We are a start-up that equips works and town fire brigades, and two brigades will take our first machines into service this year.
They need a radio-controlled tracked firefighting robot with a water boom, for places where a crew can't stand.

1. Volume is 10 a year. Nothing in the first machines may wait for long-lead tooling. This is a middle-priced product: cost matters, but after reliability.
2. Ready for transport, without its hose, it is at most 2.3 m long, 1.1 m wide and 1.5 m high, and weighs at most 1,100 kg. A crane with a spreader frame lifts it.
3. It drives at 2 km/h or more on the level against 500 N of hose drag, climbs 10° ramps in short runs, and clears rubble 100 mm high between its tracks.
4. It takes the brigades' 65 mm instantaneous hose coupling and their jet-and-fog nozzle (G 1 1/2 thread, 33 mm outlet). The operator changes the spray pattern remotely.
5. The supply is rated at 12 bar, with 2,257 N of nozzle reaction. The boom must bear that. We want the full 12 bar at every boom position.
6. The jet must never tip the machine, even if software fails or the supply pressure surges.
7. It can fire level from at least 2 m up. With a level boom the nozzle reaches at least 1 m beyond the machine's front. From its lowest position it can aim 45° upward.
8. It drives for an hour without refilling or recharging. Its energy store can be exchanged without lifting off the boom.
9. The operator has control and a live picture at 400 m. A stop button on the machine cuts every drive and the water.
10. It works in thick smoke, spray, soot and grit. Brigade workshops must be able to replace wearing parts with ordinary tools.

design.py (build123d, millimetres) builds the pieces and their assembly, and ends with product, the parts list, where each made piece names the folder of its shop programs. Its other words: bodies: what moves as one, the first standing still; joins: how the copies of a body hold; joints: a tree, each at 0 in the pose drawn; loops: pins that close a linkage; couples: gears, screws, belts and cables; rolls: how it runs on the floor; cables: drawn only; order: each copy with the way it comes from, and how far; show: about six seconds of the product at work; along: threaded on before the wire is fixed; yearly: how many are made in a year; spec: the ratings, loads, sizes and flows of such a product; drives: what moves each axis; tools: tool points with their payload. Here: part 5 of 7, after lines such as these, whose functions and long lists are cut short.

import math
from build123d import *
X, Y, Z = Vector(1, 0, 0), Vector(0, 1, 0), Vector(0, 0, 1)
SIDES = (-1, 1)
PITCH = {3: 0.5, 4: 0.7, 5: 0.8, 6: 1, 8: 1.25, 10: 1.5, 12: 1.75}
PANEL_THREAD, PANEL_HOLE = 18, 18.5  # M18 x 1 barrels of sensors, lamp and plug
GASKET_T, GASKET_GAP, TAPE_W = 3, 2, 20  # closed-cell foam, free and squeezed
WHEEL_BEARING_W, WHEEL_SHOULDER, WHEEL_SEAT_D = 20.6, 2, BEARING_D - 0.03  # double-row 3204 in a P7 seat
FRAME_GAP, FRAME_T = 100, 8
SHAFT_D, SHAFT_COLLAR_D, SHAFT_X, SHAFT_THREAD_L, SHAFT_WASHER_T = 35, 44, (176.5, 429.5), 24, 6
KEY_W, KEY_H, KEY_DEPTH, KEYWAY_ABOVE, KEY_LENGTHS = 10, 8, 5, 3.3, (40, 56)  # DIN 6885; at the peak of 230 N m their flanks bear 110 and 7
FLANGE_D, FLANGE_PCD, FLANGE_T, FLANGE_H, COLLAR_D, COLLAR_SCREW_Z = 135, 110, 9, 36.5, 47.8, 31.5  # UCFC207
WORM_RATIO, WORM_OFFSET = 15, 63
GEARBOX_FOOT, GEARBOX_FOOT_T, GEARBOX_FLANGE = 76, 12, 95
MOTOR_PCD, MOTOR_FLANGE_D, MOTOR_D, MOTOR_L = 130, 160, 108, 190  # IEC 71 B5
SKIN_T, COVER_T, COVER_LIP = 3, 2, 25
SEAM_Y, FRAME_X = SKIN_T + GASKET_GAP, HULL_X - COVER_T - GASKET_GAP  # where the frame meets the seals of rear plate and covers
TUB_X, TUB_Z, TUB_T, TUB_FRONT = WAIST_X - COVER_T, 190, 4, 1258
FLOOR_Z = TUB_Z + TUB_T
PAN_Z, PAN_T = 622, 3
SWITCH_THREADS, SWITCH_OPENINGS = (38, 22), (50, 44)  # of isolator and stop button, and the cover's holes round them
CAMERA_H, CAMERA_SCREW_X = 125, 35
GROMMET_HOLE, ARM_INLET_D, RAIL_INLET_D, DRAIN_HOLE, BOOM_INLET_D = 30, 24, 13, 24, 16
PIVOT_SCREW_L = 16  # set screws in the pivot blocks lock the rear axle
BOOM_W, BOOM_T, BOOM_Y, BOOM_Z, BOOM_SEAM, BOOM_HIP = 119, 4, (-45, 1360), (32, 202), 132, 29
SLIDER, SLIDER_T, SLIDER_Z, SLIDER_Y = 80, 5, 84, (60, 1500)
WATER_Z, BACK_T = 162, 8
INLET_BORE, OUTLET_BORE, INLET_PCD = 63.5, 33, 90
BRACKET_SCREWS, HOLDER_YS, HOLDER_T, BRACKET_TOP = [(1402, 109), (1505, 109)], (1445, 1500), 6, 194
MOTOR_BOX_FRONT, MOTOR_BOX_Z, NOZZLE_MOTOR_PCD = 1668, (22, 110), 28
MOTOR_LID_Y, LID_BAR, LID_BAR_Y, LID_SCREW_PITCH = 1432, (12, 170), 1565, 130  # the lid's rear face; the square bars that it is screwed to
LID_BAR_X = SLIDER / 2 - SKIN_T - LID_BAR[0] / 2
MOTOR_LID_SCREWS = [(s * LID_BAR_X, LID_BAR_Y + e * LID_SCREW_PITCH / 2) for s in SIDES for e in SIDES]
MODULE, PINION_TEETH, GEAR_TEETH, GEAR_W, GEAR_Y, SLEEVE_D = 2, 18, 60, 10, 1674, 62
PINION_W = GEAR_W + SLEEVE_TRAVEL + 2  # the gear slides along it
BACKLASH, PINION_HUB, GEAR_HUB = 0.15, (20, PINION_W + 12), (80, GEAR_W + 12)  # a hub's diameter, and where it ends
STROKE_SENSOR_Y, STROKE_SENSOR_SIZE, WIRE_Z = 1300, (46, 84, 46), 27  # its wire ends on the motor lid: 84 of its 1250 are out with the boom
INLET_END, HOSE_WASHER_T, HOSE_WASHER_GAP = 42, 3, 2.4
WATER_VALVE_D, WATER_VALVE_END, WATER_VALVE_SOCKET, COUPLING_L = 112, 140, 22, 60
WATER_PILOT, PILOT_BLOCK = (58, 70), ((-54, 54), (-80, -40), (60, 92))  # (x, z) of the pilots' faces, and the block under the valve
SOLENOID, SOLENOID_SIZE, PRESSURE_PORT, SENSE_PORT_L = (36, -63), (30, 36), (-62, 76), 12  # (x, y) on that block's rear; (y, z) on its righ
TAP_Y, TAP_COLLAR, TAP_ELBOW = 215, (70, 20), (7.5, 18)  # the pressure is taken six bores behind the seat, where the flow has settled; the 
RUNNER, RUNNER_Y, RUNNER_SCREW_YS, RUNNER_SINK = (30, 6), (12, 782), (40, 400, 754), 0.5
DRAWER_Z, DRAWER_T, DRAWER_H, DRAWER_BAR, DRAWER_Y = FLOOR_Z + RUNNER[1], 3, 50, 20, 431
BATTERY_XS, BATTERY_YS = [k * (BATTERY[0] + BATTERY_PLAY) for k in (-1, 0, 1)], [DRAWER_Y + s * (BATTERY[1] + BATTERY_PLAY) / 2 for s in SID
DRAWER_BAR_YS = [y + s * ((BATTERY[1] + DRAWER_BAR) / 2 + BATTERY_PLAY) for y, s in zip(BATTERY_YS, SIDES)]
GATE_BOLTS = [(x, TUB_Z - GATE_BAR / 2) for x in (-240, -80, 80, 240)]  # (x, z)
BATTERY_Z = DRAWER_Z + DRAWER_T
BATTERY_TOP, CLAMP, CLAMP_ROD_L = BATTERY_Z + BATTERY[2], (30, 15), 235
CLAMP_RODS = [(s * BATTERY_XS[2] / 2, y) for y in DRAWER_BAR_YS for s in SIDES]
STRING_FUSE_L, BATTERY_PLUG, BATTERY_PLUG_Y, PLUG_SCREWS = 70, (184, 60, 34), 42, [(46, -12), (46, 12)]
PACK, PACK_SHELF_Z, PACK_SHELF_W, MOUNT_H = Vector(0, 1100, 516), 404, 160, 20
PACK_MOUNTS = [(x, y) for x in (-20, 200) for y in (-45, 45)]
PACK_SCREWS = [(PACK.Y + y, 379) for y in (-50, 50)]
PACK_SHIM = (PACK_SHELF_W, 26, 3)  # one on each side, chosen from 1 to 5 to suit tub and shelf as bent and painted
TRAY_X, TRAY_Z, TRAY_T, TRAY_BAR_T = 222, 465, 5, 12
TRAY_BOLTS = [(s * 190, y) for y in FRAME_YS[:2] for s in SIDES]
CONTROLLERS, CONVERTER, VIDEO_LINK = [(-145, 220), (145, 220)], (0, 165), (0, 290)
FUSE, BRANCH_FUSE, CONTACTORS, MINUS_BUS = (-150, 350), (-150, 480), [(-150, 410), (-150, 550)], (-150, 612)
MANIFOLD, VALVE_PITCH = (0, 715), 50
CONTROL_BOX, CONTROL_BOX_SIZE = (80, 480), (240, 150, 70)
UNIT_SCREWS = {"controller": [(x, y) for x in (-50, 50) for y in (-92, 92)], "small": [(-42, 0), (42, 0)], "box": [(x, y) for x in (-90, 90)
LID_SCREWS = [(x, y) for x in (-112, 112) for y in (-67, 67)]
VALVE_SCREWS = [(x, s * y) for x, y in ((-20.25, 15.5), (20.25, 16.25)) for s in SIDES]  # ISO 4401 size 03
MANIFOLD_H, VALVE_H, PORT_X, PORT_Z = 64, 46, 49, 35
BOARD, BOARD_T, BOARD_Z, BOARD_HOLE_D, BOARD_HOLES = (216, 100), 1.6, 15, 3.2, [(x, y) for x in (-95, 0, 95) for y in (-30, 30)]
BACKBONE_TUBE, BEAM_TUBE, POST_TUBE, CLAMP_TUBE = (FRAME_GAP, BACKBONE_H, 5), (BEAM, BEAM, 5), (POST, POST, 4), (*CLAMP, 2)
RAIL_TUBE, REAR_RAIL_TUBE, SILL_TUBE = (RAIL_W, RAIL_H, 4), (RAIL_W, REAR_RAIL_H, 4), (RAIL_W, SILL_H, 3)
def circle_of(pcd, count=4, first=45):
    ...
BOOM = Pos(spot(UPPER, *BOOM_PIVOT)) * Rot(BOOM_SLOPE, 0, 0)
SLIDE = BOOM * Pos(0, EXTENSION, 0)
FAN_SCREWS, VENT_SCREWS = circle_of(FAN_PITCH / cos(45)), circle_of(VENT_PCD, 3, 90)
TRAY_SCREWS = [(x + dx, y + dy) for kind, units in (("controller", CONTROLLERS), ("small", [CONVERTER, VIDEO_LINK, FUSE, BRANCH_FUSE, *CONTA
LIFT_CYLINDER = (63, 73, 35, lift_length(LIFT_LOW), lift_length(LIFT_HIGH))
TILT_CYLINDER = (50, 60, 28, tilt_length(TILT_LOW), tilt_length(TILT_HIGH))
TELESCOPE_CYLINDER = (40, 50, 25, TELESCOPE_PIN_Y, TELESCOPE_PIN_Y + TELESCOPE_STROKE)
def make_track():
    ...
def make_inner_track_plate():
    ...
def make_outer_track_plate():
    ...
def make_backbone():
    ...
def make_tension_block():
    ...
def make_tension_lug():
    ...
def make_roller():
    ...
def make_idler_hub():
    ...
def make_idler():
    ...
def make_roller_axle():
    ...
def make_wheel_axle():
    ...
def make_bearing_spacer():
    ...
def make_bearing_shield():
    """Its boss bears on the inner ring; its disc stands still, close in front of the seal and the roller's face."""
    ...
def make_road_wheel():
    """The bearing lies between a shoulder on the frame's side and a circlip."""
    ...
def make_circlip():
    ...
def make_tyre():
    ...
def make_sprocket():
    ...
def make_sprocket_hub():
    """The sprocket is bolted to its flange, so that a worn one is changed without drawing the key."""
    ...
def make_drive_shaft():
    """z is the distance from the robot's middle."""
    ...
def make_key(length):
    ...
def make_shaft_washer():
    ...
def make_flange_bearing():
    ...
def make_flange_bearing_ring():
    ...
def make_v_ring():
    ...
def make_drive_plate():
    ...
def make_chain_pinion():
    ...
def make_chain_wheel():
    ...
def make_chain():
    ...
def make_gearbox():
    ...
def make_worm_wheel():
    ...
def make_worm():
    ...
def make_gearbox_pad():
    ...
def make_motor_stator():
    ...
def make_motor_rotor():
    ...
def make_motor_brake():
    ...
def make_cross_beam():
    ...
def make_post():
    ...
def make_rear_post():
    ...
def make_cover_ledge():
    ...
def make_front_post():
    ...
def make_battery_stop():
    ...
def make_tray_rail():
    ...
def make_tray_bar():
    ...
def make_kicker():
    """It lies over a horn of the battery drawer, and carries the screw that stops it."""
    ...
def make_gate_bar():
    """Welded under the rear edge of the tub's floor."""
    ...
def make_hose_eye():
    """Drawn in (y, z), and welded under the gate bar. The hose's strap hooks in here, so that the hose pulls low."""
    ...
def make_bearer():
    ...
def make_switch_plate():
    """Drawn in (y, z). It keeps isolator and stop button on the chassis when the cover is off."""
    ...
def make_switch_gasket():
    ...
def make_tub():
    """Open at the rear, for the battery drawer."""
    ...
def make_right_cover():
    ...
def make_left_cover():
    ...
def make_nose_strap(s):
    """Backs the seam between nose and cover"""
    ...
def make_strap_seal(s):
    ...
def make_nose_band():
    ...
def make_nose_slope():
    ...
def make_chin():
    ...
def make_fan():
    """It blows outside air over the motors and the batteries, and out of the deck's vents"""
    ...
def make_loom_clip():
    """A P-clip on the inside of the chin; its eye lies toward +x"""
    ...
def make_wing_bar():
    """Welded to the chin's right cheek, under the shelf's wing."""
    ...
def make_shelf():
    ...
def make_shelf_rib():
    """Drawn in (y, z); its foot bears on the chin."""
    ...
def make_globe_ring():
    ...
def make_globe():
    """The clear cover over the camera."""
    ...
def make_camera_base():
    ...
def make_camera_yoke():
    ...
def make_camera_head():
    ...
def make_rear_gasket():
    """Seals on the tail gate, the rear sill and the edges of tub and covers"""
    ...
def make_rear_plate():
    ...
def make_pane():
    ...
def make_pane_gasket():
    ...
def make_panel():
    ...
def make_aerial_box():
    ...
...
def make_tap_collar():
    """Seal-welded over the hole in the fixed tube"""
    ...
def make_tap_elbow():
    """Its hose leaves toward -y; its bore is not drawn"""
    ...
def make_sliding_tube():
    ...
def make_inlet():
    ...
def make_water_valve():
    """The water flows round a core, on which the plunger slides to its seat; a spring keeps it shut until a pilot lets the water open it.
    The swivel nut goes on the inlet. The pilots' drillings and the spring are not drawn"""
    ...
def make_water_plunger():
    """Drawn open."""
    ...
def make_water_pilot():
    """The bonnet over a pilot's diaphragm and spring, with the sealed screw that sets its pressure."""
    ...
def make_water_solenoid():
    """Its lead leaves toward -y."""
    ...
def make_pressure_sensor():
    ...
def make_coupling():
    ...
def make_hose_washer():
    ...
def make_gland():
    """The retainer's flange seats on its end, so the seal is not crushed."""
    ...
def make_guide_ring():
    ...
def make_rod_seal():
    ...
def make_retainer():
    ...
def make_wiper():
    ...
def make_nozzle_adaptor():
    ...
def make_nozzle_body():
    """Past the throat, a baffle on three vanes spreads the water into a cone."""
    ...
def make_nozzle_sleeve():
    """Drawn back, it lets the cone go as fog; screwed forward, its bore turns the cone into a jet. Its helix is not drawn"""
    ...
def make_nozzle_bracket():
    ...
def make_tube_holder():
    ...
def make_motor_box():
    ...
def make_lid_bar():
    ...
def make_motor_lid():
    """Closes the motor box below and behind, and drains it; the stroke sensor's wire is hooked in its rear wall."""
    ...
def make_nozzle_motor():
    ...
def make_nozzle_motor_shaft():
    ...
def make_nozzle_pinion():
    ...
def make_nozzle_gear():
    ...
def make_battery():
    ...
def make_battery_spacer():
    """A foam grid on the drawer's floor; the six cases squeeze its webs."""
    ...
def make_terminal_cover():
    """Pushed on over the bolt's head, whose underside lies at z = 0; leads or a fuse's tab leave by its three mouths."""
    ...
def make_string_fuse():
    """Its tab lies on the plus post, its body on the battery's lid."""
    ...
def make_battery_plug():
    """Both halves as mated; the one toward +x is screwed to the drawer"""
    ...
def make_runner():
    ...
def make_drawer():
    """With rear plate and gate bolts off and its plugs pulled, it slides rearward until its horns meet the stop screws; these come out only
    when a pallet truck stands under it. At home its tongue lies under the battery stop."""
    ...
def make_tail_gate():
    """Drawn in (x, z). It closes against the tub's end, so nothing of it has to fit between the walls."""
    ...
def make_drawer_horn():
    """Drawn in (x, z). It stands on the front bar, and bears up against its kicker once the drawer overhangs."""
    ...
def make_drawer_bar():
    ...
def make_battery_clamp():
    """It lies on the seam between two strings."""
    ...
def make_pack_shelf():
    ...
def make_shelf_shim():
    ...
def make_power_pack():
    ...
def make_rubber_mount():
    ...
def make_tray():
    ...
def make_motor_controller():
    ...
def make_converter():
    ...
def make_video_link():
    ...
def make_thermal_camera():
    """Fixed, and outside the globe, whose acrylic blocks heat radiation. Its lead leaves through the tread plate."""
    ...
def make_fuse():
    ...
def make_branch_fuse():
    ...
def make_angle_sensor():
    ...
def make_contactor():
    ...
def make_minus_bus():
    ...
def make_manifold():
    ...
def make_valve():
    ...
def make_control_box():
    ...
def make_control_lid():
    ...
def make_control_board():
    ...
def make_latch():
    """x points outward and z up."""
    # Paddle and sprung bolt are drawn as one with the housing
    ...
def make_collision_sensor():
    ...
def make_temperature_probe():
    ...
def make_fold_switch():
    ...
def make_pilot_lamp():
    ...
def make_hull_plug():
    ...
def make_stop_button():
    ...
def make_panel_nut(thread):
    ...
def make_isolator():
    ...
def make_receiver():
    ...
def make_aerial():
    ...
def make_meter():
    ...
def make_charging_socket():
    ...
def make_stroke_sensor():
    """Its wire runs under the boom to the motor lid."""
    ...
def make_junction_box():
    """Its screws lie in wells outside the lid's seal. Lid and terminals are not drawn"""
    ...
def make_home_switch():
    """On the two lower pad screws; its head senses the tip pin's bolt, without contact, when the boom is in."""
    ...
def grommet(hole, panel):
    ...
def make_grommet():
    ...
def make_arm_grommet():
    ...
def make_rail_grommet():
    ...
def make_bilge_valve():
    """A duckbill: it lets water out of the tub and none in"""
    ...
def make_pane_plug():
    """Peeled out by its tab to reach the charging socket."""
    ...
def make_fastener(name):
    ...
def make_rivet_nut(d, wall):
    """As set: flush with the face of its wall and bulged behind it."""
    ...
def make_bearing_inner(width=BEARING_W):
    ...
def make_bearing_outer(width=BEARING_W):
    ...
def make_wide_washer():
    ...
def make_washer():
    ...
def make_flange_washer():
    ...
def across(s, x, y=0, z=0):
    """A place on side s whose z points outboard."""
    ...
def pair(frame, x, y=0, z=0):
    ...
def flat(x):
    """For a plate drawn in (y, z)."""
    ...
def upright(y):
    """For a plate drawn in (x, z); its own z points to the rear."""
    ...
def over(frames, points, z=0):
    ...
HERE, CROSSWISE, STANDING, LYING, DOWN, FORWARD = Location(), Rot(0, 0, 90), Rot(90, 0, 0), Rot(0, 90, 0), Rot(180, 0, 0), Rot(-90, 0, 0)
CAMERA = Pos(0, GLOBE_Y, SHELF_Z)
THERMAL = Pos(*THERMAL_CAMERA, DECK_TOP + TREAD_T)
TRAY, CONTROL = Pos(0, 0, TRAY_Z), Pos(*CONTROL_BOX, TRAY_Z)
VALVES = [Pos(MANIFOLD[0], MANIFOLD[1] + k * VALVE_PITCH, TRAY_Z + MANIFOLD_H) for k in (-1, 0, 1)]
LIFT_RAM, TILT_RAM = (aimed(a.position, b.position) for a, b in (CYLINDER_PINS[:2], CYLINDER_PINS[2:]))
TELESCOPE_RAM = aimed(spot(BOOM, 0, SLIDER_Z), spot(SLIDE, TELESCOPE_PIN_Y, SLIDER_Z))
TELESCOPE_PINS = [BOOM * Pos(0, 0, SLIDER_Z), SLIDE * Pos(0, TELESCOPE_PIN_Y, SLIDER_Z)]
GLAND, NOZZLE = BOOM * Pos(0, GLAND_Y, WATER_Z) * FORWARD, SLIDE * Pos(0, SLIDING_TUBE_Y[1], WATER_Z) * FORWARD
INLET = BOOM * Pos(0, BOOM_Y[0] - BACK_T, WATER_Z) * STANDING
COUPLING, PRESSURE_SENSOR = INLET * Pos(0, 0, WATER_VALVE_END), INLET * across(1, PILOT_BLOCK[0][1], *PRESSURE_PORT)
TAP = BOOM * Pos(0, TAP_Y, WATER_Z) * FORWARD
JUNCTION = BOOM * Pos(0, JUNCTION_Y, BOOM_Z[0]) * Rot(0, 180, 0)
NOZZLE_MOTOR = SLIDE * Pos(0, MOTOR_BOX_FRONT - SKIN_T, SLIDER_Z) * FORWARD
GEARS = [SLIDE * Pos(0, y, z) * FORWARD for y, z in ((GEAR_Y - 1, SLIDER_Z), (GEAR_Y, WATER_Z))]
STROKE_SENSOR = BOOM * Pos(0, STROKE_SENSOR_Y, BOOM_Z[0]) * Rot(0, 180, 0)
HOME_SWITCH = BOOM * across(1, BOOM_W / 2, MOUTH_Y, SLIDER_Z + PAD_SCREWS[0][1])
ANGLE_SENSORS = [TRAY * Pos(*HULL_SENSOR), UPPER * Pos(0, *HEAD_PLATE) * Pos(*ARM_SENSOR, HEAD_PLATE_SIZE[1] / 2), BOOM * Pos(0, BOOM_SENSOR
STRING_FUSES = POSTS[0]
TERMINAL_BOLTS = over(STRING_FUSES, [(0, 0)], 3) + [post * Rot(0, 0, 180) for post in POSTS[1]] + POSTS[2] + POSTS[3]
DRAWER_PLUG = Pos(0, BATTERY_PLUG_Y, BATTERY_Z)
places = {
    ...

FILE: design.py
    "Inlet screw": over([INLET], circle_of(INLET_PCD), 8),
    "Hose washer": [INLET, COUPLING * Pos(0, 0, -WATER_VALVE_SOCKET - INLET_END)],
    "Water pilot": pair(INLET, WATER_PILOT[0], 0, WATER_PILOT[1]),
    "Water solenoid": over([INLET], [(s * SOLENOID[0], SOLENOID[1]) for s in SIDES], PILOT_BLOCK[2][1]),
    "Tap elbow": [BOOM * across(-1, TAP_COLLAR[0] / 2, TAP_Y, WATER_Z)],
    "Guide ring": [GLAND * Pos(0, 0, z) for z in (5, 30)],
    "Rod seal": [GLAND * Pos(0, 0, 20)],
    "Tube holder": [SLIDE * upright(y) * Pos(0, WATER_Z) for y in HOLDER_YS],
    "Bracket screw": [SLIDE * across(s, SLIDER / 2 + SKIN_T + 0.1, y, z) for s in SIDES for y, z in BRACKET_SCREWS],
    "Nozzle motor screw": over([NOZZLE_MOTOR], circle_of(NOZZLE_MOTOR_PCD), SKIN_T),
    "Lid bar": [SLIDE * Pos(s * LID_BAR_X, LID_BAR_Y, MOTOR_BOX_Z[0] + LID_BAR[0] / 2) for s in SIDES],
    "Motor lid screw": [place * DOWN for place in over([SLIDE], MOTOR_LID_SCREWS, MOTOR_BOX_Z[0] - SKIN_T)],
    "Nozzle pinion screw": [GEARS[0] * across(1, 9.5, 0, (PINION_W + PINION_HUB[1]) / 2)],
    "Nozzle gear screw": [GEARS[1] * across(1, SLEEVE_D / 2 + 8, 0, (GEAR_W + GEAR_HUB[1]) / 2)],
    "Stroke sensor screw": over([STROKE_SENSOR], [(0, s * 20) for s in SIDES], STROKE_SENSOR_SIZE[2]),
    "Angle sensor": ANGLE_SENSORS,
    "Angle sensor screw": over(ANGLE_SENSORS[1:], UNIT_SCREWS["small"], 4),
    "Runner": [Pos(x, 0, FLOOR_Z) for x in BATTERY_XS],
    "Runner screw": [Pos(x, y, DRAWER_Z - RUNNER_SINK) for x in BATTERY_XS for y in RUNNER_SCREW_YS],
    "Drawer bar": [Pos(0, y, BATTERY_Z + DRAWER_BAR / 2) * CROSSWISE for y in DRAWER_BAR_YS],
    "Drawer horn": [Pos(0, DRAWER_BAR_YS[1], 0) * Rot(0, 0, 90 - 90 * s) * upright(0) for s in SIDES],
    "Tail gate": [upright(SEAM_Y + TUB_T / 2)],
    "Gate washer": over([upright(SEAM_Y)], GATE_BOLTS),
    "Gate bolt": over([upright(SEAM_Y)], GATE_BOLTS, 2),
    "Battery": [Pos(x, y, BATTERY_Z) for y in BATTERY_YS for x in BATTERY_XS],
    "Battery clamp": [Pos(x, 0, BATTERY_TOP + CLAMP[1] / 2) for x, _ in CLAMP_RODS[:2]],
    "Clamp rod": over([HERE], CLAMP_RODS, BATTERY_Z + 4 + CLAMP_ROD_L),
    "Clamp nut": over([HERE], CLAMP_RODS, BATTERY_TOP + CLAMP[1]),
    "String fuse": STRING_FUSES,
    "Terminal bolt": TERMINAL_BOLTS,
    "Terminal cover": TERMINAL_BOLTS,
    "Battery plug": [DRAWER_PLUG],
    "Plug screw": over([DRAWER_PLUG], PLUG_SCREWS, 4),
    "Pack shelf screw": [across(s, TUB_X, y, z) for s in SIDES for y, z in PACK_SCREWS],
    "Shelf shim": [flat(s * (TUB_X - TUB_T - PACK_SHIM[2] / 2)) * Pos(PACK.Y, PACK_SCREWS[0][1]) for s in SIDES],
    "Rubber mount": over([Pos(0, PACK.Y, PACK_SHELF_Z)], PACK_MOUNTS),
    "Mount bolt": over([Pos(0, PACK.Y, PACK_SHELF_Z - TUB_T) * DOWN], PACK_MOUNTS),
    "Tray bolt": over([TRAY], TRAY_BOLTS),
    "Tray screw": over([TRAY], TRAY_SCREWS, 4),
    "Motor controller": over([TRAY], CONTROLLERS),
    "Contactor": over([TRAY], CONTACTORS),
    "Valve": VALVES,
    "Valve screw": over(VALVES, VALVE_SCREWS, VALVE_H),
    "Lid screw": over([CONTROL], LID_SCREWS, CONTROL_BOX_SIZE[2] + 4),
    "Board screw": over([CONTROL], BOARD_HOLES, BOARD_Z + BOARD_T),
}
places["Axle end bolt"] = over(places["Wide washer"], [(0, 0)], 2.5)
for twin, first in (("Bearing outer", "Bearing inner"), ("Wheel bearing outer", "Wheel bearing inner"), ("Tyre", "Road wheel"), ("Worm", "Motor stator"), ("Motor rotor", "Motor stator"), ("Lamp lens", "Lamp")):
    places[twin] = places[first]

# Rivet nuts: the screws that they take, the thread, the wall, and what lies between a screw's head and that wall
RIVET_NUTS, nuts_for = {}, {}
for use, screws, thread_d, grip, stack in (
    ("backbone", places["Backbone bolt"], 8, BACKBONE_TUBE[2], FRAME_T),
    ("tray", places["Tray bolt"][2:], 6, POST_TUBE[2], TRAY_T), ("pack", places["Pack shelf screw"], 6, TUB_T, TUB_T + PACK_SHIM[2]), ("gate", places["Rear screw"][::2], 6, TUB_T, SEAM_Y),
    ("sill", places["Rear screw"][1::2], 6, SILL_TUBE[2], SEAM_Y), ("shelf", places["Shelf bolt"], 6, SKIN_T, SKIN_T),
    ("covers", places["Cover screw"], 5, SILL_TUBE[2], COVER_T + GASKET_GAP), ("nose", places["Nose screw"], 5, SILL_TUBE[2], SKIN_T + GASKET_GAP), ("hatch", places["Hatch screw"], 5, PAN_T, PAN_T + GASKET_GAP), ("aerial", places["Aerial"], 5, COVER_T, 0),
    ("left latches", places["Latch screw"][:8], 4, COVER_T, 2), ("right latches", places["Latch screw"][8:], 4, COVER_T, 2),
    ("side box", places["Side box screw"], 4, COVER_T, COVER_T), ("fittings", places["Fitting screw"], 4, COVER_T, 3), ("panel", places["Panel screw"], 4, COVER_T, 2),
):
    kind = f"Rivet nut M{thread_d} for {grip}mm"
    RIVET_NUTS[kind], before = (thread_d, grip), places.get(kind, [])
    places[kind] = before + over(screws, [(0, 0)], -stack)
    nuts_for[use] = " ".join([kind, *map(str, range(len(before) + 1, len(places[kind]) + 1))])

# Screws and nuts go in with medium threadlocker; those that bear on acetal or acrylic are only snugged.
FASTENERS = {
    "Backbone bolt": "ISO4017 M8x25", "Roller bolt": "ISO4017 M10x25", "Idler bolt": "ISO4017 M10x45", "Axle end bolt": "ISO4017 M10x20",
    "Tension screw": "ISO4017 M10x80", "Tension nut": "ISO4032 M10", "Shaft bolt": "ISO4017 M12x25", "Flange bolt": "ISO4017 M12x30",
    "Flange nut": "ISO4032 M12", "Flange screw": "ISO4017 M12x25", "Lip screw": "ISO7380 M4x6", "Hatch screw": "ISO7380 M5x16", "Foot rail nut": "ISO4032 M10",
    "Collar screw": "ISO4026 M6x6", "Pinion screw": "ISO4026 M6x12", "Gearbox bolt": "ISO4017 M10x25", "Motor screw": "ISO4762 M8x20", "Cover screw": "ISO7380 M5x16",
    "Nose screw": "ISO7380 M5x16", "Latch screw": "ISO7380 M4x10", "Shelf bolt": "ISO4017 M6x16", "Ring screw": "ISO7380 M5x12",
    "Camera screw": "ISO7380 M4x12", "Rear screw": "ISO7380 M6x20", "Pane screw": "ISO7380 M3x10", "Panel screw": "ISO7380 M4x10",
    "Side box screw": "ISO7380 M4x10", "Fitting screw": "ISO7380 M4x12", "Deck screw": "ISO4017 M10x70", "Tread screw": "ISO7380 M4x10",
    "Lamp bolt": "ISO4017 M8x16", "Pivot bolt": "ISO4017 M10x60", "Foot rail screw": "ISO10642 M10x60", "End cap screw": "ISO7380 M5x12",
    "Axle screw": "ISO7380 M10x25", "Shoe screw": "ISO7380 M5x16", "Mouth plate screw": "ISO7380 M6x20", "Pad screw": "ISO7380 M6x16",
    "Inlet screw": "ISO4762 M6x14", "Bracket screw": "ISO7380 M5x8", "Nozzle motor screw": "ISO7380 M3x8", "Nozzle pinion screw": "ISO4026 M4x6",
    "Nozzle gear screw": "ISO4026 M5x8", "Stroke sensor screw": "ISO4762 M4x50", "Clamp rod": f"ROD M8x{CLAMP_ROD_L}", "Clamp nut": "ISO4032 M8",
    "Pack shelf screw": "ISO7380 M6x20", "Mount bolt": "ISO4017 M8x12", "Tray bolt": "ISO4017 M6x20", "Tray screw": "ISO7380 M5x10",
    "Valve screw": "ISO4762 M5x55", "Lid screw": "ISO7380 M4x12", "Board screw": "ISO7380 M3x8", "Deck nut": "ISO4032 M10",
    "Gate bolt": "ISO4017 M10x20", "Runner screw": "ISO10642 M4x10", "Terminal bolt": "ISO4017 M8x12", "Plug screw": "ISO7380 M5x8", "Angle sensor screw": "ISO7380 M5x10",
    "Chin screw": "ISO7380 M4x8", "Clip screw": "ISO7380 M6x12", "Clip nut": "ISO4032 M6", "Wing screw": "ISO7380 M5x10", "Globe screw": "ISO7380 M4x20",
    "Sprocket bolt": "ISO4017 M10x30", "Drawer stop": "ISO4017 M10x35", "Fan screw": "ISO7380 M4x35", "Fan nut": "ISO4032 M4", "Vent screw": "ISO7380 M5x10",
    "Junction box screw": "ISO7380 M5x10", "Motor lid screw": "ISO7380 M5x12", "Thermal camera screw": "ISO7380 M5x10", "Pivot screw": f"ISO4026 M8x{PIVOT_SCREW_L}", "Flush cap screw": "ISO10642 M5x12",
}


def copies(name, piece):
    return [place * piece for place in places[name]]


if __name__ == "__main__":
    assembly = Compound(children=[
        *copies("Track", make_track()),  # Track
        *copies("Inner track plate", make_inner_track_plate()),  # Inner track plate
        *copies("Outer track plate", make_outer_track_plate()),  # Outer track plate
        *copies("Backbone", make_backbone()),  # Backbone
        *copies("Backbone bolt", make_fastener(FASTENERS["Backbone bolt"])),  # Backbone bolt
        *copies("Roller", make_roller()),  # Roller
        *copies("Idler hub", make_idler_hub()),  # Idler hub
        *copies("Idler", make_idler()),  # Idler
        *copies("Roller axle", make_roller_axle()),  # Roller axle
        *copies("Wheel axle", make_wheel_axle()),  # Wheel axle
        *copies("Road wheel", make_road_wheel()),  # Road wheel
        *copies("Wheel bearing inner", make_bearing_inner(WHEEL_BEARING_W)),  # Wheel bearing inner
        *copies("Wheel bearing outer", make_bearing_outer(WHEEL_BEARING_W)),  # Wheel bearing outer
        *copies("Wheel circlip", make_circlip()),  # Wheel circlip
        *copies("Bearing inner", make_bearing_inner()),  # Bearing inner
        *copies("Bearing shield", make_bearing_shield()),  # Bearing shield
        *copies("Bearing spacer", make_bearing_spacer()),  # Bearing spacer
        *copies("Wide washer", make_wide_washer()),  # Wide washer
        *copies("Roller bolt", make_fastener(FASTENERS["Roller bolt"])),  # Roller bolt
        *copies("Idler bolt", make_fastener(FASTENERS["Idler bolt"])),  # Idler bolt
        *copies("Tension block", make_tension_block()),  # Tension block
        *copies("Tension lug", make_tension_lug()),  # Tension lug
        *copies("Tension screw", make_fastener(FASTENERS["Tension screw"])),  # Tension screw
        *copies("Tension nut", make_fastener(FASTENERS["Tension nut"])),  # Tension nut
        *copies("Drive shaft", make_drive_shaft()),  # Drive shaft
        *copies("Sprocket", make_sprocket()),  # Sprocket
        *copies("Sprocket hub", make_sprocket_hub()),  # Sprocket hub
        *copies("Sprocket bolt", make_fastener(FASTENERS["Sprocket bolt"])),  # Sprocket bolt
        *copies("Sprocket key", make_key(KEY_LENGTHS[1])),  # Sprocket key
        *copies("Chain wheel key", make_key(KEY_LENGTHS[0])),  # Chain wheel key
        *copies("Shaft washer", make_shaft_washer()),  # Shaft washer
        *copies("Shaft bolt", make_fastener(FASTENERS["Shaft bolt"])),  # Shaft bolt
        *copies("Flange bearing", make_flange_bearing()),  # Flange bearing
        *copies("Flange bearing ring", make_flange_bearing_ring()),  # Flange bearing ring
        *copies("Collar screw", make_fastener(FASTENERS["Collar screw"])),  # Collar screw
        *copies("Flange bolt", make_fastener(FASTENERS["Flange bolt"])),  # Flange bolt
        *copies("Flange nut", make_fastener(FASTENERS["Flange nut"])),  # Flange nut
        *copies("Flange washer", make_flange_washer()),  # Flange washer
        *copies("Flange screw", make_fastener(FASTENERS["Flange screw"])),  # Flange screw
        *copies("V-ring", make_v_ring()),  # V-ring
        *copies("Drive plate", make_drive_plate()),  # Drive plate
        *copies("Chain wheel", make_chain_wheel()),  # Chain wheel
        *copies("Chain pinion", make_chain_pinion()),  # Chain pinion
        *copies("Pinion screw", make_fastener(FASTENERS["Pinion screw"])),  # Pinion screw
        *copies("Chain", make_chain()),  # Chain
        *copies("Gearbox", make_gearbox()),  # Gearbox
        *copies("Worm wheel", make_worm_wheel()),  # Worm wheel
        *copies("Gearbox pad", make_gearbox_pad()),  # Gearbox pad
        *copies("Gearbox washer", make_washer()),  # Gearbox washer
        *copies("Gearbox bolt", make_fastener(FASTENERS["Gearbox bolt"])),  # Gearbox bolt
        *copies("Motor stator", make_motor_stator()),  # Motor stator
        *copies("Motor brake", make_motor_brake()),  # Motor brake
        *copies("Motor screw", make_fastener(FASTENERS["Motor screw"])),  # Motor screw
        *copies("Tub", make_tub()),  # Tub
        *copies("Cross beam", make_cross_beam()),  # Cross beam
        *copies("Rear post", make_rear_post()),  # Rear post
        *copies("Post", make_post()),  # Post
        *copies("Front post", make_front_post()),  # Front post
        *copies("Battery stop", make_battery_stop()),  # Battery stop
        *copies("Tray bar", make_tray_bar()),  # Tray bar
        *copies("Tray rail", make_tray_rail()),  # Tray rail
        *copies("Kicker", make_kicker()),  # Kicker
        *copies("Drawer stop", make_fastener(FASTENERS["Drawer stop"])),  # Drawer stop
        *copies("Gate bar", make_gate_bar()),  # Gate bar
        *copies("Hose eye", make_hose_eye()),  # Hose eye
        *copies("Bearer", make_bearer()),  # Bearer
        *copies("Cover screw", make_fastener(FASTENERS["Cover screw"])),  # Cover screw
        *copies("Lip screw", make_fastener(FASTENERS["Lip screw"])),  # Lip screw
        *copies("Chin screw", make_fastener(FASTENERS["Chin screw"])),  # Chin screw
        *copies("Cover ledge", make_cover_ledge()),  # Cover ledge
        *copies("Loom clip", make_loom_clip()),  # Loom clip
        *copies("Clip screw", make_fastener(FASTENERS["Clip screw"])),  # Clip screw
        *copies("Clip nut", make_fastener(FASTENERS["Clip nut"])),  # Clip nut
        *copies("Wing bar", make_wing_bar()),  # Wing bar
        *copies("Wing screw", make_fastener(FASTENERS["Wing screw"])),  # Wing screw
        *copies("Nose screw", make_fastener(FASTENERS["Nose screw"])),  # Nose screw
        *copies("Latch", make_latch()),  # Latch
        *copies("Latch screw", make_fastener(FASTENERS["Latch screw"])),  # Latch screw
        *copies("Shelf bolt", make_fastener(FASTENERS["Shelf bolt"])),  # Shelf bolt
        *copies("Shelf rib", make_shelf_rib()),  # Shelf rib
        *copies("Globe ring", make_globe_ring()),  # Globe ring
        *copies("Ring screw", make_fastener(FASTENERS["Ring screw"])),  # Ring screw
        *copies("Globe screw", make_fastener(FASTENERS["Globe screw"])),  # Globe screw
        *copies("Globe", make_globe()),  # Globe
        *copies("Camera head", make_camera_head()),  # Camera head
        *copies("Camera screw", make_fastener(FASTENERS["Camera screw"])),  # Camera screw
        *copies("Rear plate", make_rear_plate()),  # Rear plate
        *copies("Rear gasket", make_rear_gasket()),  # Rear gasket
        *copies("Rear screw", make_fastener(FASTENERS["Rear screw"])),  # Rear screw
        *copies("Pane gasket", make_pane_gasket()),  # Pane gasket
        *copies("Pane", make_pane()),  # Pane
        *copies("Pane screw", make_fastener(FASTENERS["Pane screw"])),  # Pane screw
        *copies("Pane plug", make_pane_plug()),  # Pane plug
        *copies("Meter", make_meter()),  # Meter
        *copies("Pilot lamp", make_pilot_lamp()),  # Pilot lamp
        *copies("Charging socket", make_charging_socket()),  # Charging socket
        *copies("Panel screw", make_fastener(FASTENERS["Panel screw"])),  # Panel screw
        *copies("Aerial", make_aerial()),  # Aerial
        *copies("Side box screw", make_fastener(FASTENERS["Side box screw"])),  # Side box screw
        *copies("Receiver", make_receiver()),  # Receiver
        *copies("Switch plate", make_switch_plate()),  # Switch plate
        *copies("Switch gasket", make_switch_gasket()),  # Switch gasket
        *copies("Isolator", make_isolator()),  # Isolator
        *copies("Isolator nut", make_panel_nut(SWITCH_THREADS[0])),  # Isolator nut
        *copies("Fitting screw", make_fastener(FASTENERS["Fitting screw"])),  # Fitting screw
        *copies("Stop button", make_stop_button()),  # Stop button
        *copies("Button nut", make_panel_nut(SWITCH_THREADS[1])),  # Button nut
        *copies("Hull plug", make_hull_plug()),  # Hull plug
        *copies("Collision sensor", make_collision_sensor()),  # Collision sensor
        *copies("Temperature probe", make_temperature_probe()),  # Temperature probe
        *copies("Fan", make_fan()),  # Fan
        *copies("Fan screw", make_fastener(FASTENERS["Fan screw"])),  # Fan screw
        *copies("Fan nut", make_fastener(FASTENERS["Fan nut"])),  # Fan nut
        *copies("Vent", make_vent()),  # Vent
        *copies("Vent screw", make_fastener(FASTENERS["Vent screw"])),  # Vent screw
        *copies("Fold switch", make_fold_switch()),  # Fold switch
        *copies("Panel nut", make_panel_nut(PANEL_THREAD)),  # Panel nut
        *copies("Grommet", make_grommet()),  # Grommet
        *copies("Box grommet", grommet(GROMMET_HOLE, COVER_T)),  # Box grommet
        *copies("Drain grommet", grommet(DRAIN_HOLE, SKIN_T)),  # Drain grommet
        *copies("Floor grommet", grommet(DRAIN_HOLE, TUB_T)),  # Floor grommet
        *copies("Bilge valve", make_bilge_valve()),  # Bilge valve
        *copies("Boom grommet", grommet(BOOM_INLET_D, BACK_T)),  # Boom grommet
        *copies("Arm grommet", make_arm_grommet()),  # Arm grommet
        *copies("Rail grommet", make_rail_grommet()),  # Rail grommet
        *copies("Roof grommet", grommet(BOOM_INLET_D, BOOM_T)),  # Roof grommet
        *copies("Deck pan", make_deck_pan()),  # Deck pan
        *copies("Deck foot", make_deck_foot()),  # Deck foot
        *copies("Deck screw", make_fastener(FASTENERS["Deck screw"])),  # Deck screw
        *copies("Deck nut", make_fastener(FASTENERS["Deck nut"])),  # Deck nut
        *copies("Hatch gasket", make_hatch_gasket()),  # Hatch gasket
        *copies("Hatch", make_hatch()),  # Hatch
        *copies("Hatch screw", make_fastener(FASTENERS["Hatch screw"])),  # Hatch screw
        *copies("Side sill", make_side_sill()),  # Side sill
        *copies("Corner sill", make_corner_sill()),  # Corner sill
        *copies("Rear sill", make_rear_sill()),  # Rear sill
        *copies("Nose sill", make_nose_sill()),  # Nose sill
        *copies("Sill seal", make_sill_seal()),  # Sill seal
        *copies("Side rail", make_side_rail()),  # Side rail
        *copies("Corner rail", make_corner_rail()),  # Corner rail
        *copies("Front rail", make_front_rail()),  # Front rail
        *copies("Cross rail", make_cross_rail()),  # Cross rail
        *copies("Rear rail", make_rear_rail()),  # Rear rail
        *copies("Rail cap", make_rail_cap()),  # Rail cap
        *copies("Hose guard", make_hose_guard()),  # Hose guard
        *copies("Lifting loop", make_lifting_loop()),  # Lifting loop
        *copies("Tread plate", make_tread_plate()),  # Tread plate
        *copies("Tread screw", make_fastener(FASTENERS["Tread screw"])),  # Tread screw
        *copies("Thermal camera screw", make_fastener(FASTENERS["Thermal camera screw"])),  # Thermal camera screw
        *copies("Lamp bracket", make_lamp_bracket()),  # Lamp bracket
        *copies("Lamp", make_lamp()),  # Lamp
        *copies("Lamp bolt", make_fastener(FASTENERS["Lamp bolt"])),  # Lamp bolt
        *copies("Pivot block", make_pivot_block()),  # Pivot block
        *copies("Rail sleeve", make_rail_sleeve()),  # Rail sleeve
        *copies("Pivot bolt", make_fastener(FASTENERS["Pivot bolt"])),  # Pivot bolt
        *copies("Foot rail", make_foot_rail()),  # Foot rail
        *copies("Foot rail screw", make_fastener(FASTENERS["Foot rail screw"])),  # Foot rail screw
        *copies("Foot rail nut", make_fastener(FASTENERS["Foot rail nut"])),  # Foot rail nut
        *copies("Outer arm", make_outer_arm()),  # Outer arm
        *copies("Inner arm", make_inner_arm()),  # Inner arm
        *copies("Rest pad", make_rest_pad()),  # Rest pad
        *copies("Upper arm", make_upper_arm()),  # Upper arm
        *copies("Short link", make_short_link()),  # Short link
        *copies("Cradle beam", make_cradle_beam()),  # Cradle beam
        *copies("Ear", make_ear()),  # Ear
        *copies("Ear lid", make_ear_lid()),  # Ear lid
        *copies("End plate", make_end_plate()),  # End plate
        *copies("End cap", make_end_cap()),  # End cap
        *copies("Hose cap", make_hose_cap()),  # Hose cap
        *copies("Flush cap screw", make_fastener(FASTENERS["Flush cap screw"])),  # Flush cap screw
        *copies("End cap screw", make_fastener(FASTENERS["End cap screw"])),  # End cap screw
        *copies("Hose fitting", make_hose_fitting()),  # Hose fitting
        *copies("Hose elbow", make_hose_elbow()),  # Hose elbow

        *copies("Pivot spacer", make_pivot_spacer()),  # Pivot spacer
        *copies("Thrust washer", make_thrust_washer()),  # Thrust washer
        *copies("Foot circlip", make_foot_circlip()),  # Foot circlip
        *copies("Pivot screw", make_fastener(FASTENERS["Pivot screw"])),  # Pivot screw
        *copies("Pin boss", make_pin_boss()),  # Pin boss
        *copies("Bush boss", make_bush_boss()),  # Bush boss
        *copies("Bush", make_bush()),  # Bush
        *copies("Foot roller", make_foot_roller()),  # Foot roller
        *copies("Cross tube", make_cross_tube()),  # Cross tube
        *copies("Torque tube", make_torque_tube()),  # Torque tube
        *copies("Rear tube", make_rear_tube()),  # Rear tube
        *copies("Cross box", make_cross_box()),  # Cross box
        *copies("Head rod", make_head_rod()),  # Head rod
        *copies("Head plate", make_head_plate()),  # Head plate
        *copies("Base lug", make_base_lug()),  # Base lug
        *copies("Lift lug", make_lift_lug()),  # Lift lug
        *copies("Head lug", make_head_lug()),  # Head lug
        *copies("Tilt lug", make_tilt_lug()),  # Tilt lug
        *copies("Tilt saddle", make_tilt_saddle()),  # Tilt saddle
        *copies("Scissor axle", make_scissor_axle()),  # Scissor axle
        *copies("Boom axle", make_boom_axle()),  # Boom axle
        *copies("Cylinder pin", make_cylinder_pin()),  # Cylinder pin
        *copies("Rear axle", make_rear_axle()),  # Rear axle
        *copies("Foot axle", make_foot_axle()),  # Foot axle
        *copies("Axle cap", make_axle_cap()),  # Axle cap
        *copies("Axle screw", make_fastener(FASTENERS["Axle screw"])),  # Axle screw
        *copies("Rest post", make_rest_post()),  # Rest post
        *copies("Rest bar", make_rest_bar()),  # Rest bar
        *copies("Shoe rail", make_shoe_rail()),  # Shoe rail
        *copies("Back plate", make_back_plate()),  # Back plate
        *copies("Cord tube", make_cord_tube()),  # Cord tube
        *copies("Cord shoe", make_cord_shoe()),  # Cord shoe
        *copies("Cord guide", make_cord_guide()),  # Cord guide
        *copies("Junction box screw", make_fastener(FASTENERS["Junction box screw"])),  # Junction box screw
        *copies("Pivot tube", make_pivot_tube()),  # Pivot tube
        *copies("Inner boom", make_inner_boom()),  # Inner boom
        *copies("Shoe", make_shoe()),  # Shoe
        *copies("Shoe screw", make_fastener(FASTENERS["Shoe screw"])),  # Shoe screw
        *copies("Mouth pad", make_mouth_pad()),  # Mouth pad
        *copies("Pad shim", make_pad_shim()),  # Pad shim
        *copies("Mouth plate", make_mouth_plate()),  # Mouth plate
        *copies("Mouth plate screw", make_fastener(FASTENERS["Mouth plate screw"])),  # Mouth plate screw
        *copies("Pad screw", make_fastener(FASTENERS["Pad screw"])),  # Pad screw
        *copies("Fixed tube", make_fixed_tube()),  # Fixed tube
        *copies("Sliding tube", make_sliding_tube()),  # Sliding tube
        *copies("Inlet screw", make_fastener(FASTENERS["Inlet screw"])),  # Inlet screw
        *copies("Hose washer", make_hose_washer()),  # Hose washer
        *copies("Water pilot", make_water_pilot()),  # Water pilot
        *copies("Water solenoid", make_water_solenoid()),  # Water solenoid
        *copies("Tap elbow", make_tap_elbow()),  # Tap elbow
        *copies("Guide ring", make_guide_ring()),  # Guide ring
        *copies("Rod seal", make_rod_seal()),  # Rod seal
        *copies("Tube holder", make_tube_holder()),  # Tube holder
        *copies("Bracket screw", make_fastener(FASTENERS["Bracket screw"])),  # Bracket screw
        *copies("Nozzle motor screw", make_fastener(FASTENERS["Nozzle motor screw"])),  # Nozzle motor screw
        *copies("Lid bar", make_lid_bar()),  # Lid bar
        *copies("Motor lid screw", make_fastener(FASTENERS["Motor lid screw"])),  # Motor lid screw
        *copies("Nozzle pinion screw", make_fastener(FASTENERS["Nozzle pinion screw"])),  # Nozzle pinion screw
        *copies("Nozzle gear screw", make_fastener(FASTENERS["Nozzle gear screw"])),  # Nozzle gear screw
        *copies("Stroke sensor screw", make_fastener(FASTENERS["Stroke sensor screw"])),  # Stroke sensor screw
        *copies("Angle sensor", make_angle_sensor()),  # Angle sensor
        *copies("Angle sensor screw", make_fastener(FASTENERS["Angle sensor screw"])),  # Angle sensor screw
        *copies("Runner", make_runner()),  # Runner
        *copies("Runner screw", make_fastener(FASTENERS["Runner screw"])),  # Runner screw
        *copies("Drawer bar", make_drawer_bar()),  # Drawer bar
        *copies("Drawer horn", make_drawer_horn()),  # Drawer horn
        *copies("Tail gate", make_tail_gate()),  # Tail gate
        *copies("Gate washer", make_washer()),  # Gate washer
        *copies("Gate bolt", make_fastener(FASTENERS["Gate bolt"])),  # Gate bolt
        *copies("Battery", make_battery()),  # Battery
        *copies("Battery clamp", make_battery_clamp()),  # Battery clamp
        *copies("Clamp rod", make_fastener(FASTENERS["Clamp rod"])),  # Clamp rod
        *copies("Clamp nut", make_fastener(FASTENERS["Clamp nut"])),  # Clamp nut
        *copies("String fuse", make_string_fuse()),  # String fuse
        *copies("Terminal bolt", make_fastener(FASTENERS["Terminal bolt"])),  # Terminal bolt
        *copies("Terminal cover", make_terminal_cover()),  # Terminal cover
        *copies("Battery plug", make_battery_plug()),  # Battery plug
        *copies("Plug screw", make_fastener(FASTENERS["Plug screw"])),  # Plug screw
        *copies("Pack shelf screw", make_fastener(FASTENERS["Pack shelf screw"])),  # Pack shelf screw
        *copies("Shelf shim", make_shelf_shim()),  # Shelf shim
        *copies("Rubber mount", make_rubber_mount()),  # Rubber mount
        *copies("Mount bolt", make_fastener(FASTENERS["Mount bolt"])),  # Mount bolt
        *copies("Tray bolt", make_fastener(FASTENERS["Tray bolt"])),  # Tray bolt
        *copies("Tray screw", make_fastener(FASTENERS["Tray screw"])),  # Tray screw
        *copies("Motor controller", make_motor_controller()),  # Motor controller
        *copies("Contactor", make_contactor()),  # Contactor
        *copies("Valve", make_valve()),  # Valve
        *copies("Valve screw", make_fastener(FASTENERS["Valve screw"])),  # Valve screw
        *copies("Lid screw", make_fastener(FASTENERS["Lid screw"])),  # Lid screw
        *copies("Board screw", make_fastener(FASTENERS["Board screw"])),  # Board screw
        *copies("Axle end bolt", make_fastener(FASTENERS["Axle end bolt"])),  # Axle end bolt
        *copies("Bearing outer", make_bearing_outer()),  # Bearing outer
        *copies("Tyre", make_tyre()),  # Tyre
        *copies("Worm", make_worm()),  # Worm
        *copies("Motor rotor", make_motor_rotor()),  # Motor rotor
        *copies("Lamp lens", make_lamp_lens()),  # Lamp lens
        *copies("Rivet nut M8 for 5mm", make_rivet_nut(*RIVET_NUTS["Rivet nut M8 for 5mm"])),  # Rivet nut M8 for 5mm
        *copies("Rivet nut M6 for 4mm", make_rivet_nut(*RIVET_NUTS["Rivet nut M6 for 4mm"])),  # Rivet nut M6 for 4mm
        *copies("Rivet nut M6 for 3mm", make_rivet_nut(*RIVET_NUTS["Rivet nut M6 for 3mm"])),  # Rivet nut M6 for 3mm
        *copies("Rivet nut M5 for 3mm", make_rivet_nut(*RIVET_NUTS["Rivet nut M5 for 3mm"])),  # Rivet nut M5 for 3mm
        *copies("Rivet nut M5 for 2mm", make_rivet_nut(*RIVET_NUTS["Rivet nut M5 for 2mm"])),  # Rivet nut M5 for 2mm
        *copies("Rivet nut M4 for 2mm", make_rivet_nut(*RIVET_NUTS["Rivet nut M4 for 2mm"])),  # Rivet nut M4 for 2mm
        HERE * make_left_cover(),  # Left cover-1
        HERE * make_right_cover(),  # Right cover-1
        HERE * make_nose_band(),  # Nose band-1
        HERE * make_nose_slope(),  # Nose slope-1
        HERE * make_nose_strap(-1),  # Left nose strap-1
        HERE * make_nose_strap(1),  # Right nose strap-1
        HERE * make_strap_seal(-1),  # Left strap seal-1
        HERE * make_strap_seal(1),  # Right strap seal-1
        HERE * make_chin(),  # Chin-1
        HERE * make_shelf(),  # Shelf-1
        CAMERA * make_camera_base(),  # Camera base-1
        CAMERA * make_camera_yoke(),  # Camera yoke-1
        THERMAL * make_thermal_camera(),  # Thermal camera-1
        HERE * make_panel(),  # Panel-1
        HERE * make_aerial_box(),  # Aerial box-1
        HERE * make_side_box(),  # Side box-1
        HERE * make_well(),  # Well-1
        LIFT_RAM[0] * make_lift_barrel(),  # Lift barrel-1
        LIFT_RAM[1] * make_lift_rod(),  # Lift rod-1
        TILT_RAM[0] * make_tilt_barrel(),  # Tilt barrel-1
        TILT_RAM[1] * make_tilt_rod(),  # Tilt rod-1
        TELESCOPE_RAM[0] * make_telescope_barrel(),  # Telescope barrel-1
        TELESCOPE_RAM[1] * make_telescope_rod(),  # Telescope rod-1
        BOOM * make_boom_channel(),  # Boom channel-1
        BOOM * make_boom_roof(),  # Boom roof-1
        BOOM * make_hood(),  # Hood-1
        TELESCOPE_PINS[0] * LYING * make_base_pin(),  # Base pin-1
        TELESCOPE_PINS[1] * LYING * make_tip_pin(),  # Tip pin-1
        INLET * make_inlet(),  # Inlet-1
        INLET * make_water_valve(),  # Water valve-1
        INLET * make_water_plunger(),  # Water valve plunger-1
        TAP * make_tap_collar(),  # Tap collar-1
        PRESSURE_SENSOR * make_pressure_sensor(),  # Pressure sensor-1
        COUPLING * make_coupling(),  # Coupling-1
        GLAND * make_gland(),  # Gland-1
        GLAND * make_retainer(),  # Retainer-1
        GLAND * make_wiper(),  # Wiper-1
        NOZZLE * make_nozzle_adaptor(),  # Nozzle adaptor-1
        NOZZLE * make_nozzle_body(),  # Nozzle body-1
        NOZZLE * make_nozzle_sleeve(),  # Nozzle sleeve-1
        SLIDE * make_nozzle_bracket(),  # Nozzle bracket-1
        SLIDE * make_motor_box(),  # Motor box-1
        SLIDE * make_motor_lid(),  # Motor lid-1
        NOZZLE_MOTOR * make_nozzle_motor(),  # Nozzle motor-1
        NOZZLE_MOTOR * make_nozzle_motor_shaft(),  # Nozzle motor shaft-1
        GEARS[0] * make_nozzle_pinion(),  # Nozzle pinion-1
        GEARS[1] * make_nozzle_gear(),  # Nozzle gear-1
        STROKE_SENSOR * make_stroke_sensor(),  # Stroke sensor-1
        HOME_SWITCH * make_home_switch(),  # Home switch-1
        JUNCTION * make_junction_box(),  # Junction box-1
        HERE * make_drawer(),  # Drawer-1
        Pos(0, 0, BATTERY_Z) * make_battery_spacer(),  # Battery spacer-1
        HERE * make_pack_shelf(),  # Pack shelf-1
        Pos(PACK) * make_power_pack(),  # Power pack-1
        HERE * make_tray(),  # Tray-1
        TRAY * Pos(*CONVERTER) * make_converter(),  # Converter-1
        TRAY * Pos(*VIDEO_LINK) * make_video_link(),  # Video link-1
        TRAY * Pos(*FUSE) * make_fuse(),  # Fuse-1
        TRAY * Pos(*BRANCH_FUSE) * make_branch_fuse(),  # Branch fuse-1
        TRAY * Pos(*MINUS_BUS) * make_minus_bus(),  # Minus bus-1
        TRAY * Pos(*MANIFOLD) * make_manifold(),  # Manifold-1
        CONTROL * make_control_box(),  # Control box-1
        CONTROL * Pos(0, 0, CONTROL_BOX_SIZE[2]) * make_control_lid(),  # Control lid-1
        CONTROL * Pos(0, 0, BOARD_Z) * make_control_board(),  # Control board-1
    ])


# ---- The product
RED, BLACK, SIGNAL_RED, ZINC, STAINLESS, ALUMINIUM = "#ad2630 paint", "#1f2022 paint", "#ff2a3c paint", "zinc steel", "stainless steel", "aluminium"
S235, S355, C45, V2A, AL, POM = "mild steel S235", "structural steel S355", "steel C45", "stainless steel 304", "aluminium 6061-T6", "acetal (POM)"


def made(material, finish, *names):
    return {name: {"folder": name.lower().replace(" ", "_"), "material": material, "finish": finish} for name in names}


def bought(name, finish, material, grams, *threads):
    return {"bought": name, "finish": finish, "material": material, "grams": grams, **({"threads": [t for group in threads for t in group]} if threads else {})}


def threads(d, points, way, length, male=False, pitch=None):
    return [{"male": male, "d": d, "pitch": pitch or PITCH[d], "from": Vector(point), "to": Vector(point) + way * length} for point in points]


def barrel_thread(length, d=PANEL_THREAD, pitch=1):
    return threads(d, [Z * 0], -Z, length, True, pitch)


MOTOR, REDUCER = "DC brake motor 24 V 750 W 46 A 1900 rpm, 8 N m spring-applied brake", "worm gearbox size 63, 15:1"
CAMERA_UNIT, NOZZLE_UNIT, GEARMOTOR = "network camera 12 V 8 W with pan motor and tilt motor", "jet and fog nozzle with BSP pipe thread, 33 mm outlet", "planetary gear motor 42 mm 24 V 10 W 28 rpm 2 N m, IP67, with shaft seal and built-in limit switches"
LIFT_UNIT, TILT_UNIT, TELESCOPE_UNIT = (f"hydraulic cylinder {c[0]}/{c[2]} x {c[4] - c[3]:.0f} with load-holding valve and self-lubricating eyes" for c in (LIFT_CYLINDER, TILT_CYLINDER, TELESCOPE_CYLINDER))
WATER_VALVE_UNIT = "in-line pressure-reducing valve DN 65, 16 bar, worked by the water, with spring pilots at 6 and 11 bar and a solenoid 24 V 8 W IP67 for each; shut without power"
ROLLER_BEARING, WHEEL_BEARING, FOAM_TAPE = "sealed ball bearing 6204 2RS C3", "double-row ball bearing 3204 2RS C3", "self-adhesive EPDM foam tape 20 x 3"

pieces = {
    **made(S355, BLACK, "Inner track plate", "Outer track plate", "Backbone", "Cross beam", "Foot rail", "Pivot block", "Lifting loop", "Hose eye"),
    **made(S235, BLACK, "Tub", "Tension lug", "Drive plate", "Gearbox pad", "Post", "Front post", "Battery stop", "Tray rail", "Bearer", "Panel", "Hood", "Battery clamp", "Pack shelf"),
    **made(S235, BLACK, "Rear post", "Tray bar", "Cover ledge", "Drawer", "Tail gate", "Drawer bar", "Drawer horn", "Kicker", "Gate bar", "Corner sill", "Deck foot"),
    **made(S235, BLACK, "Deck pan", "Well", "Side sill", "Rear sill", "Nose sill", "Side rail", "Corner rail", "Front rail", "Cross rail", "Rear rail", "Rail cap", "Rail sleeve", "Lamp bracket", "Hatch"),
    **made(S235, RED, "Left cover", "Right cover", "Nose band", "Nose slope", "Chin", "Shelf", "Shelf rib", "Rear plate", "Aerial box", "Hose guard", "End plate", "Ear lid", "Head plate", "Motor box", "Axle cap"),
    **made(S235, RED, "Left nose strap", "Right nose strap", "Wing bar", "Switch plate", "Motor lid", "Lid bar", "Rest pad"),
    **made(S355, RED, "Outer arm", "Inner arm", "Upper arm", "Short link", "Cradle beam", "Ear", "Pin boss", "Bush boss", "Cross tube", "Torque tube", "Rear tube", "Cross box", "Head rod"),
    **made(S355, RED, "Base lug", "Lift lug", "Head lug", "Tilt lug", "Tilt saddle", "Boom channel", "Boom roof", "Shoe rail", "Pivot tube", "Inner boom"),
    **made("PC", "#ff2a3c plastic", "Side box"),
    **made(S235, ZINC, "Idler", "Idler hub", "Tension block", "Bearing spacer", "Bearing shield", "Pivot spacer", "Shaft washer", "Tray", "Shelf shim"),
    **made(C45, ZINC, "Roller", "Roller axle", "Wheel axle", "Drive shaft", "Sprocket hub", "Foot roller"),
    **made(C45, "blackened steel", "Sprocket"),
    **made("alloy steel 42CrMo4", "chrome", "Scissor axle", "Cylinder pin"),
    **made("hardened shaft steel", "chrome", "Boom axle", "Rear axle", "Foot axle", "Base pin", "Tip pin"),
    **made("phosphor bronze", "bronze", "Retainer"),
    **made("brass C360", "brass", "Nozzle pinion", "Nozzle gear", "Cord shoe"),
    **made(V2A, STAINLESS, "Rest post", "Rest bar", "Back plate", "Mouth plate", "Fixed tube", "Sliding tube", "Inlet", "Gland", "Nozzle adaptor", "Nozzle bracket", "Tube holder", "Pad shim"),
    **made(V2A, STAINLESS, "Tap collar", "Cord guide", "Cord tube", "Thrust washer"),
    **made(AL, ALUMINIUM, "Road wheel", "End cap", "Hose cap", "Tread plate"),
    **made(AL, SIGNAL_RED, "Globe ring"),
    **made(POM, "white plastic", "Shoe", "Mouth pad", "Guide ring", "Runner"),
    **made("acrylic", "clear", "Pane"),
    **made("foam", "black rubber", "Pane gasket", "Hatch gasket", "Rear gasket", "Switch gasket", "Battery spacer"),  # closed-cell EPDM
    **made("FR4", "green plastic", "Control board"),
    **{name: {"bought": size} for name, size in FASTENERS.items()},
    "Bearing inner": bought(ROLLER_BEARING, "steel", "steel", 36),
    "Bearing outer": bought(ROLLER_BEARING, "steel", "steel", 70),
    "Wheel bearing inner": bought(WHEEL_BEARING, "steel", "steel", 55),
    "Wheel bearing outer": bought(WHEEL_BEARING, "steel", "steel", 105),
    "Wheel circlip": {**bought("circlip DIN 472 47 x 1.75", "blackened steel", "spring steel", 8), "flexible": True},
    "Foot circlip": {**bought("circlip DIN 471 25 x 1.2", "blackened steel", "spring steel", 2), "flexible": True},
    "Bush": bought("self-lubricating flanged bush 25 x 32 x 50, bronze with graphite plugs", "bronze", "bronze", 130),
    "Gearbox washer": {"bought": "ISO7089 M10"},
    "Gate washer": {"bought": "ISO7089 M10"},
    "Flange washer": {"bought": "ISO7089 M12"},
    **{name: {**bought(f"rivet nut M{d}, small head, grip {grip}", ZINC, "steel", round(d**2.5 / 28, 1), threads(d, [-Z * (grip + 2)], -Z, d + 1)), "set": True} for name, (d, grip) in RIVET_NUTS.items()},
    "Wide washer": bought("wide washer 10.5 x 28 x 2.5", ZINC, "steel", 10),
    "Track": bought("rubber track 180 x 60 x 43 with steel cores", "#2b2b2b rubber", "rubber NR", 19000),
    "Tyre": bought("polyurethane tyre 150 x 130 x 30", "#6b4030 rubber", "TPU", 160),
    "Sprocket key": bought("parallel key DIN 6885 B 10 x 8 x 56", "steel", "steel", 35),
    "Chain wheel key": bought("parallel key DIN 6885 B 10 x 8 x 40", "steel", "steel", 25),
    "Flange bearing": bought("flange ball bearing unit UCFC207", "dark green paint", "cast iron", 1300),
    "Flange bearing ring": bought("flange ball bearing unit UCFC207", "steel", "steel", 300, threads(6, [(COLLAR_D / 2, 0, COLLAR_SCREW_Z)], -X, (COLLAR_D - SHAFT_D) / 2)),
    "V-ring": bought("V-ring shaft seal 35", "black rubber", "rubber NBR", 5),
    "Chain": bought("roller chain 10B-1, 46 links", "blackened steel", "steel", 680),
    "Chain wheel": bought("chain sprocket 10B-1, 26 teeth, bore 35 with keyway", "steel", "steel", 1500),
    "Chain pinion": bought("chain sprocket 10B-1, 15 teeth, bore 25 with keyway", "steel", "steel", 510, threads(6, [(-25, 0, -15)], X, 12.5)),
    "Gearbox": bought(REDUCER, "#2f5f9f paint", "aluminium", 4500, threads(8, [(x, y - WORM_OFFSET, GEARBOX_FLANGE) for x, y in circle_of(MOTOR_PCD)], -Z, 14)),
    "Worm wheel": bought(REDUCER, "bronze", "bronze", 2400),
    "Worm": bought(REDUCER, "steel", "steel", 600),
    "Motor stator": bought(MOTOR, "dark grey paint", "steel", 8500),
    "Motor rotor": bought(MOTOR, "copper", "steel", 3800),
    "Motor brake": bought(MOTOR, "zinc steel", "steel", 1900),
    "Latch": bought("sealed flush paddle latch 110 x 74", STAINLESS, "stainless steel", 260),
    "Globe": bought("clear acrylic globe 244 with 176 neck and four holes", "clear", "acrylic", 600),
    "Camera base": bought(CAMERA_UNIT, "dark grey plastic", "ABS", 450, threads(4, [X * s * CAMERA_SCREW_X for s in SIDES], Z, 10)),
    "Camera yoke": bought(CAMERA_UNIT, "light grey plastic", "ABS", 150),
    "Camera head": bought(CAMERA_UNIT, "light grey plastic", "ABS", 250),
    "Thermal camera": bought("thermal network camera 12 V 5 W, fixed, IP67, fed through its network lead", "dark grey paint", "aluminium", 600),
    "Lamp": bought("LED work lamp 24 V 10 W", "black plastic", "aluminium", 260, threads(8, [Z * 0], Z, 14)),
    "Lamp lens": bought("LED work lamp 24 V 10 W", "white plastic", "PC", 25),
    "Meter": bought("battery meter 24 V", "light grey plastic", "ABS", 70),
    "Pilot lamp": bought("LED pilot lamp 24 V, M18", "orange plastic", "PC", 15, barrel_thread(16)),
    "Charging socket": bought("charging socket 24 V 30 A with cap", "#d8a0b0 plastic", "PA6", 60),
    "Aerial": bought("stub aerial 2.4 GHz", "white plastic", "ABS", 12, barrel_thread(10, 5, 0.8)),
    "Receiver": bought("radio modem 12 V 3 W, 500 m", "black plastic", "aluminium", 1100),
    "Isolator": bought("battery isolator switch 24 V 500 A, M38 with key flat", STAINLESS, "PA6", 350, barrel_thread(20, SWITCH_THREADS[0], 1.5)),
    "Isolator nut": bought("lock nut M38 x 1.5", "nickel", "brass", 18, threads(SWITCH_THREADS[0], [Z * 0], Z, 4, pitch=1.5)),
    "Stop button": bought("emergency stop button 24 V 10 A, M22, two break contacts", "red plastic", "PA6", 70, barrel_thread(20, 22, 1.5)),
    "Button nut": bought("lock nut M22 x 1.5", "black plastic", "PA6", 4, threads(22, [Z * 0], Z, 4, pitch=1.5)),
    "Panel nut": bought("lock nut M18 x 1", "nickel", "brass", 8, threads(PANEL_THREAD, [Z * 0], Z, 4, pitch=1)),
    "Hull plug": bought("circular socket with plug, 4 poles, M18", "dark grey plastic", "PA6", 60, barrel_thread(18)),
    "Collision sensor": bought("ultrasonic sensor M18, 24 V", "black plastic", "PBT-GF30", 40, barrel_thread(36)),
    "Temperature probe": bought("thermistor probe 10k, M18", STAINLESS, "stainless steel", 60, barrel_thread(20)),
    "Stroke sensor": bought("draw-wire sensor 24 V, 1.25 m, IP67", "black plastic", "aluminium", 350),
    "Home switch": bought("inductive limit switch 24 V, range 8", "#cfc8a8 plastic", "PBT-GF30", 220),
    "Fold switch": bought("inductive proximity sensor M18, 24 V 0.5 A, range 8, IP67", "nickel", "brass", 70, barrel_thread(18)),
    "Junction box": bought("die-cast junction box IP67 160 x 100 x 62 with 24 terminals and ten M12 glands", RED, "aluminium", 950),
    "Fan": bought("fan 92 x 92 x 25, 24 V 6 W, brushless, IP68", "black plastic", "PBT-GF30", 130),
    "Vent": bought("mushroom vent 72 with insect screen", "black plastic", "ASA", 130, threads(5, VENT_SCREWS, Z, 9)),
    "Angle sensor": bought("inclination sensor 24 V, 0 to 10 V, IP67", "black plastic", "PBT-GF30", 90),
    "Pressure sensor": bought("pressure transmitter 24 V, 16 bar, M10 x 1", STAINLESS, "stainless steel", 70, barrel_thread(8, 10)),
    "Grommet": bought("split rubber grommet 30 x 24", "black rubber", "rubber EPDM", 3),
    "Arm grommet": bought("split rubber grommet 24 x 18", "black rubber", "rubber EPDM", 2),
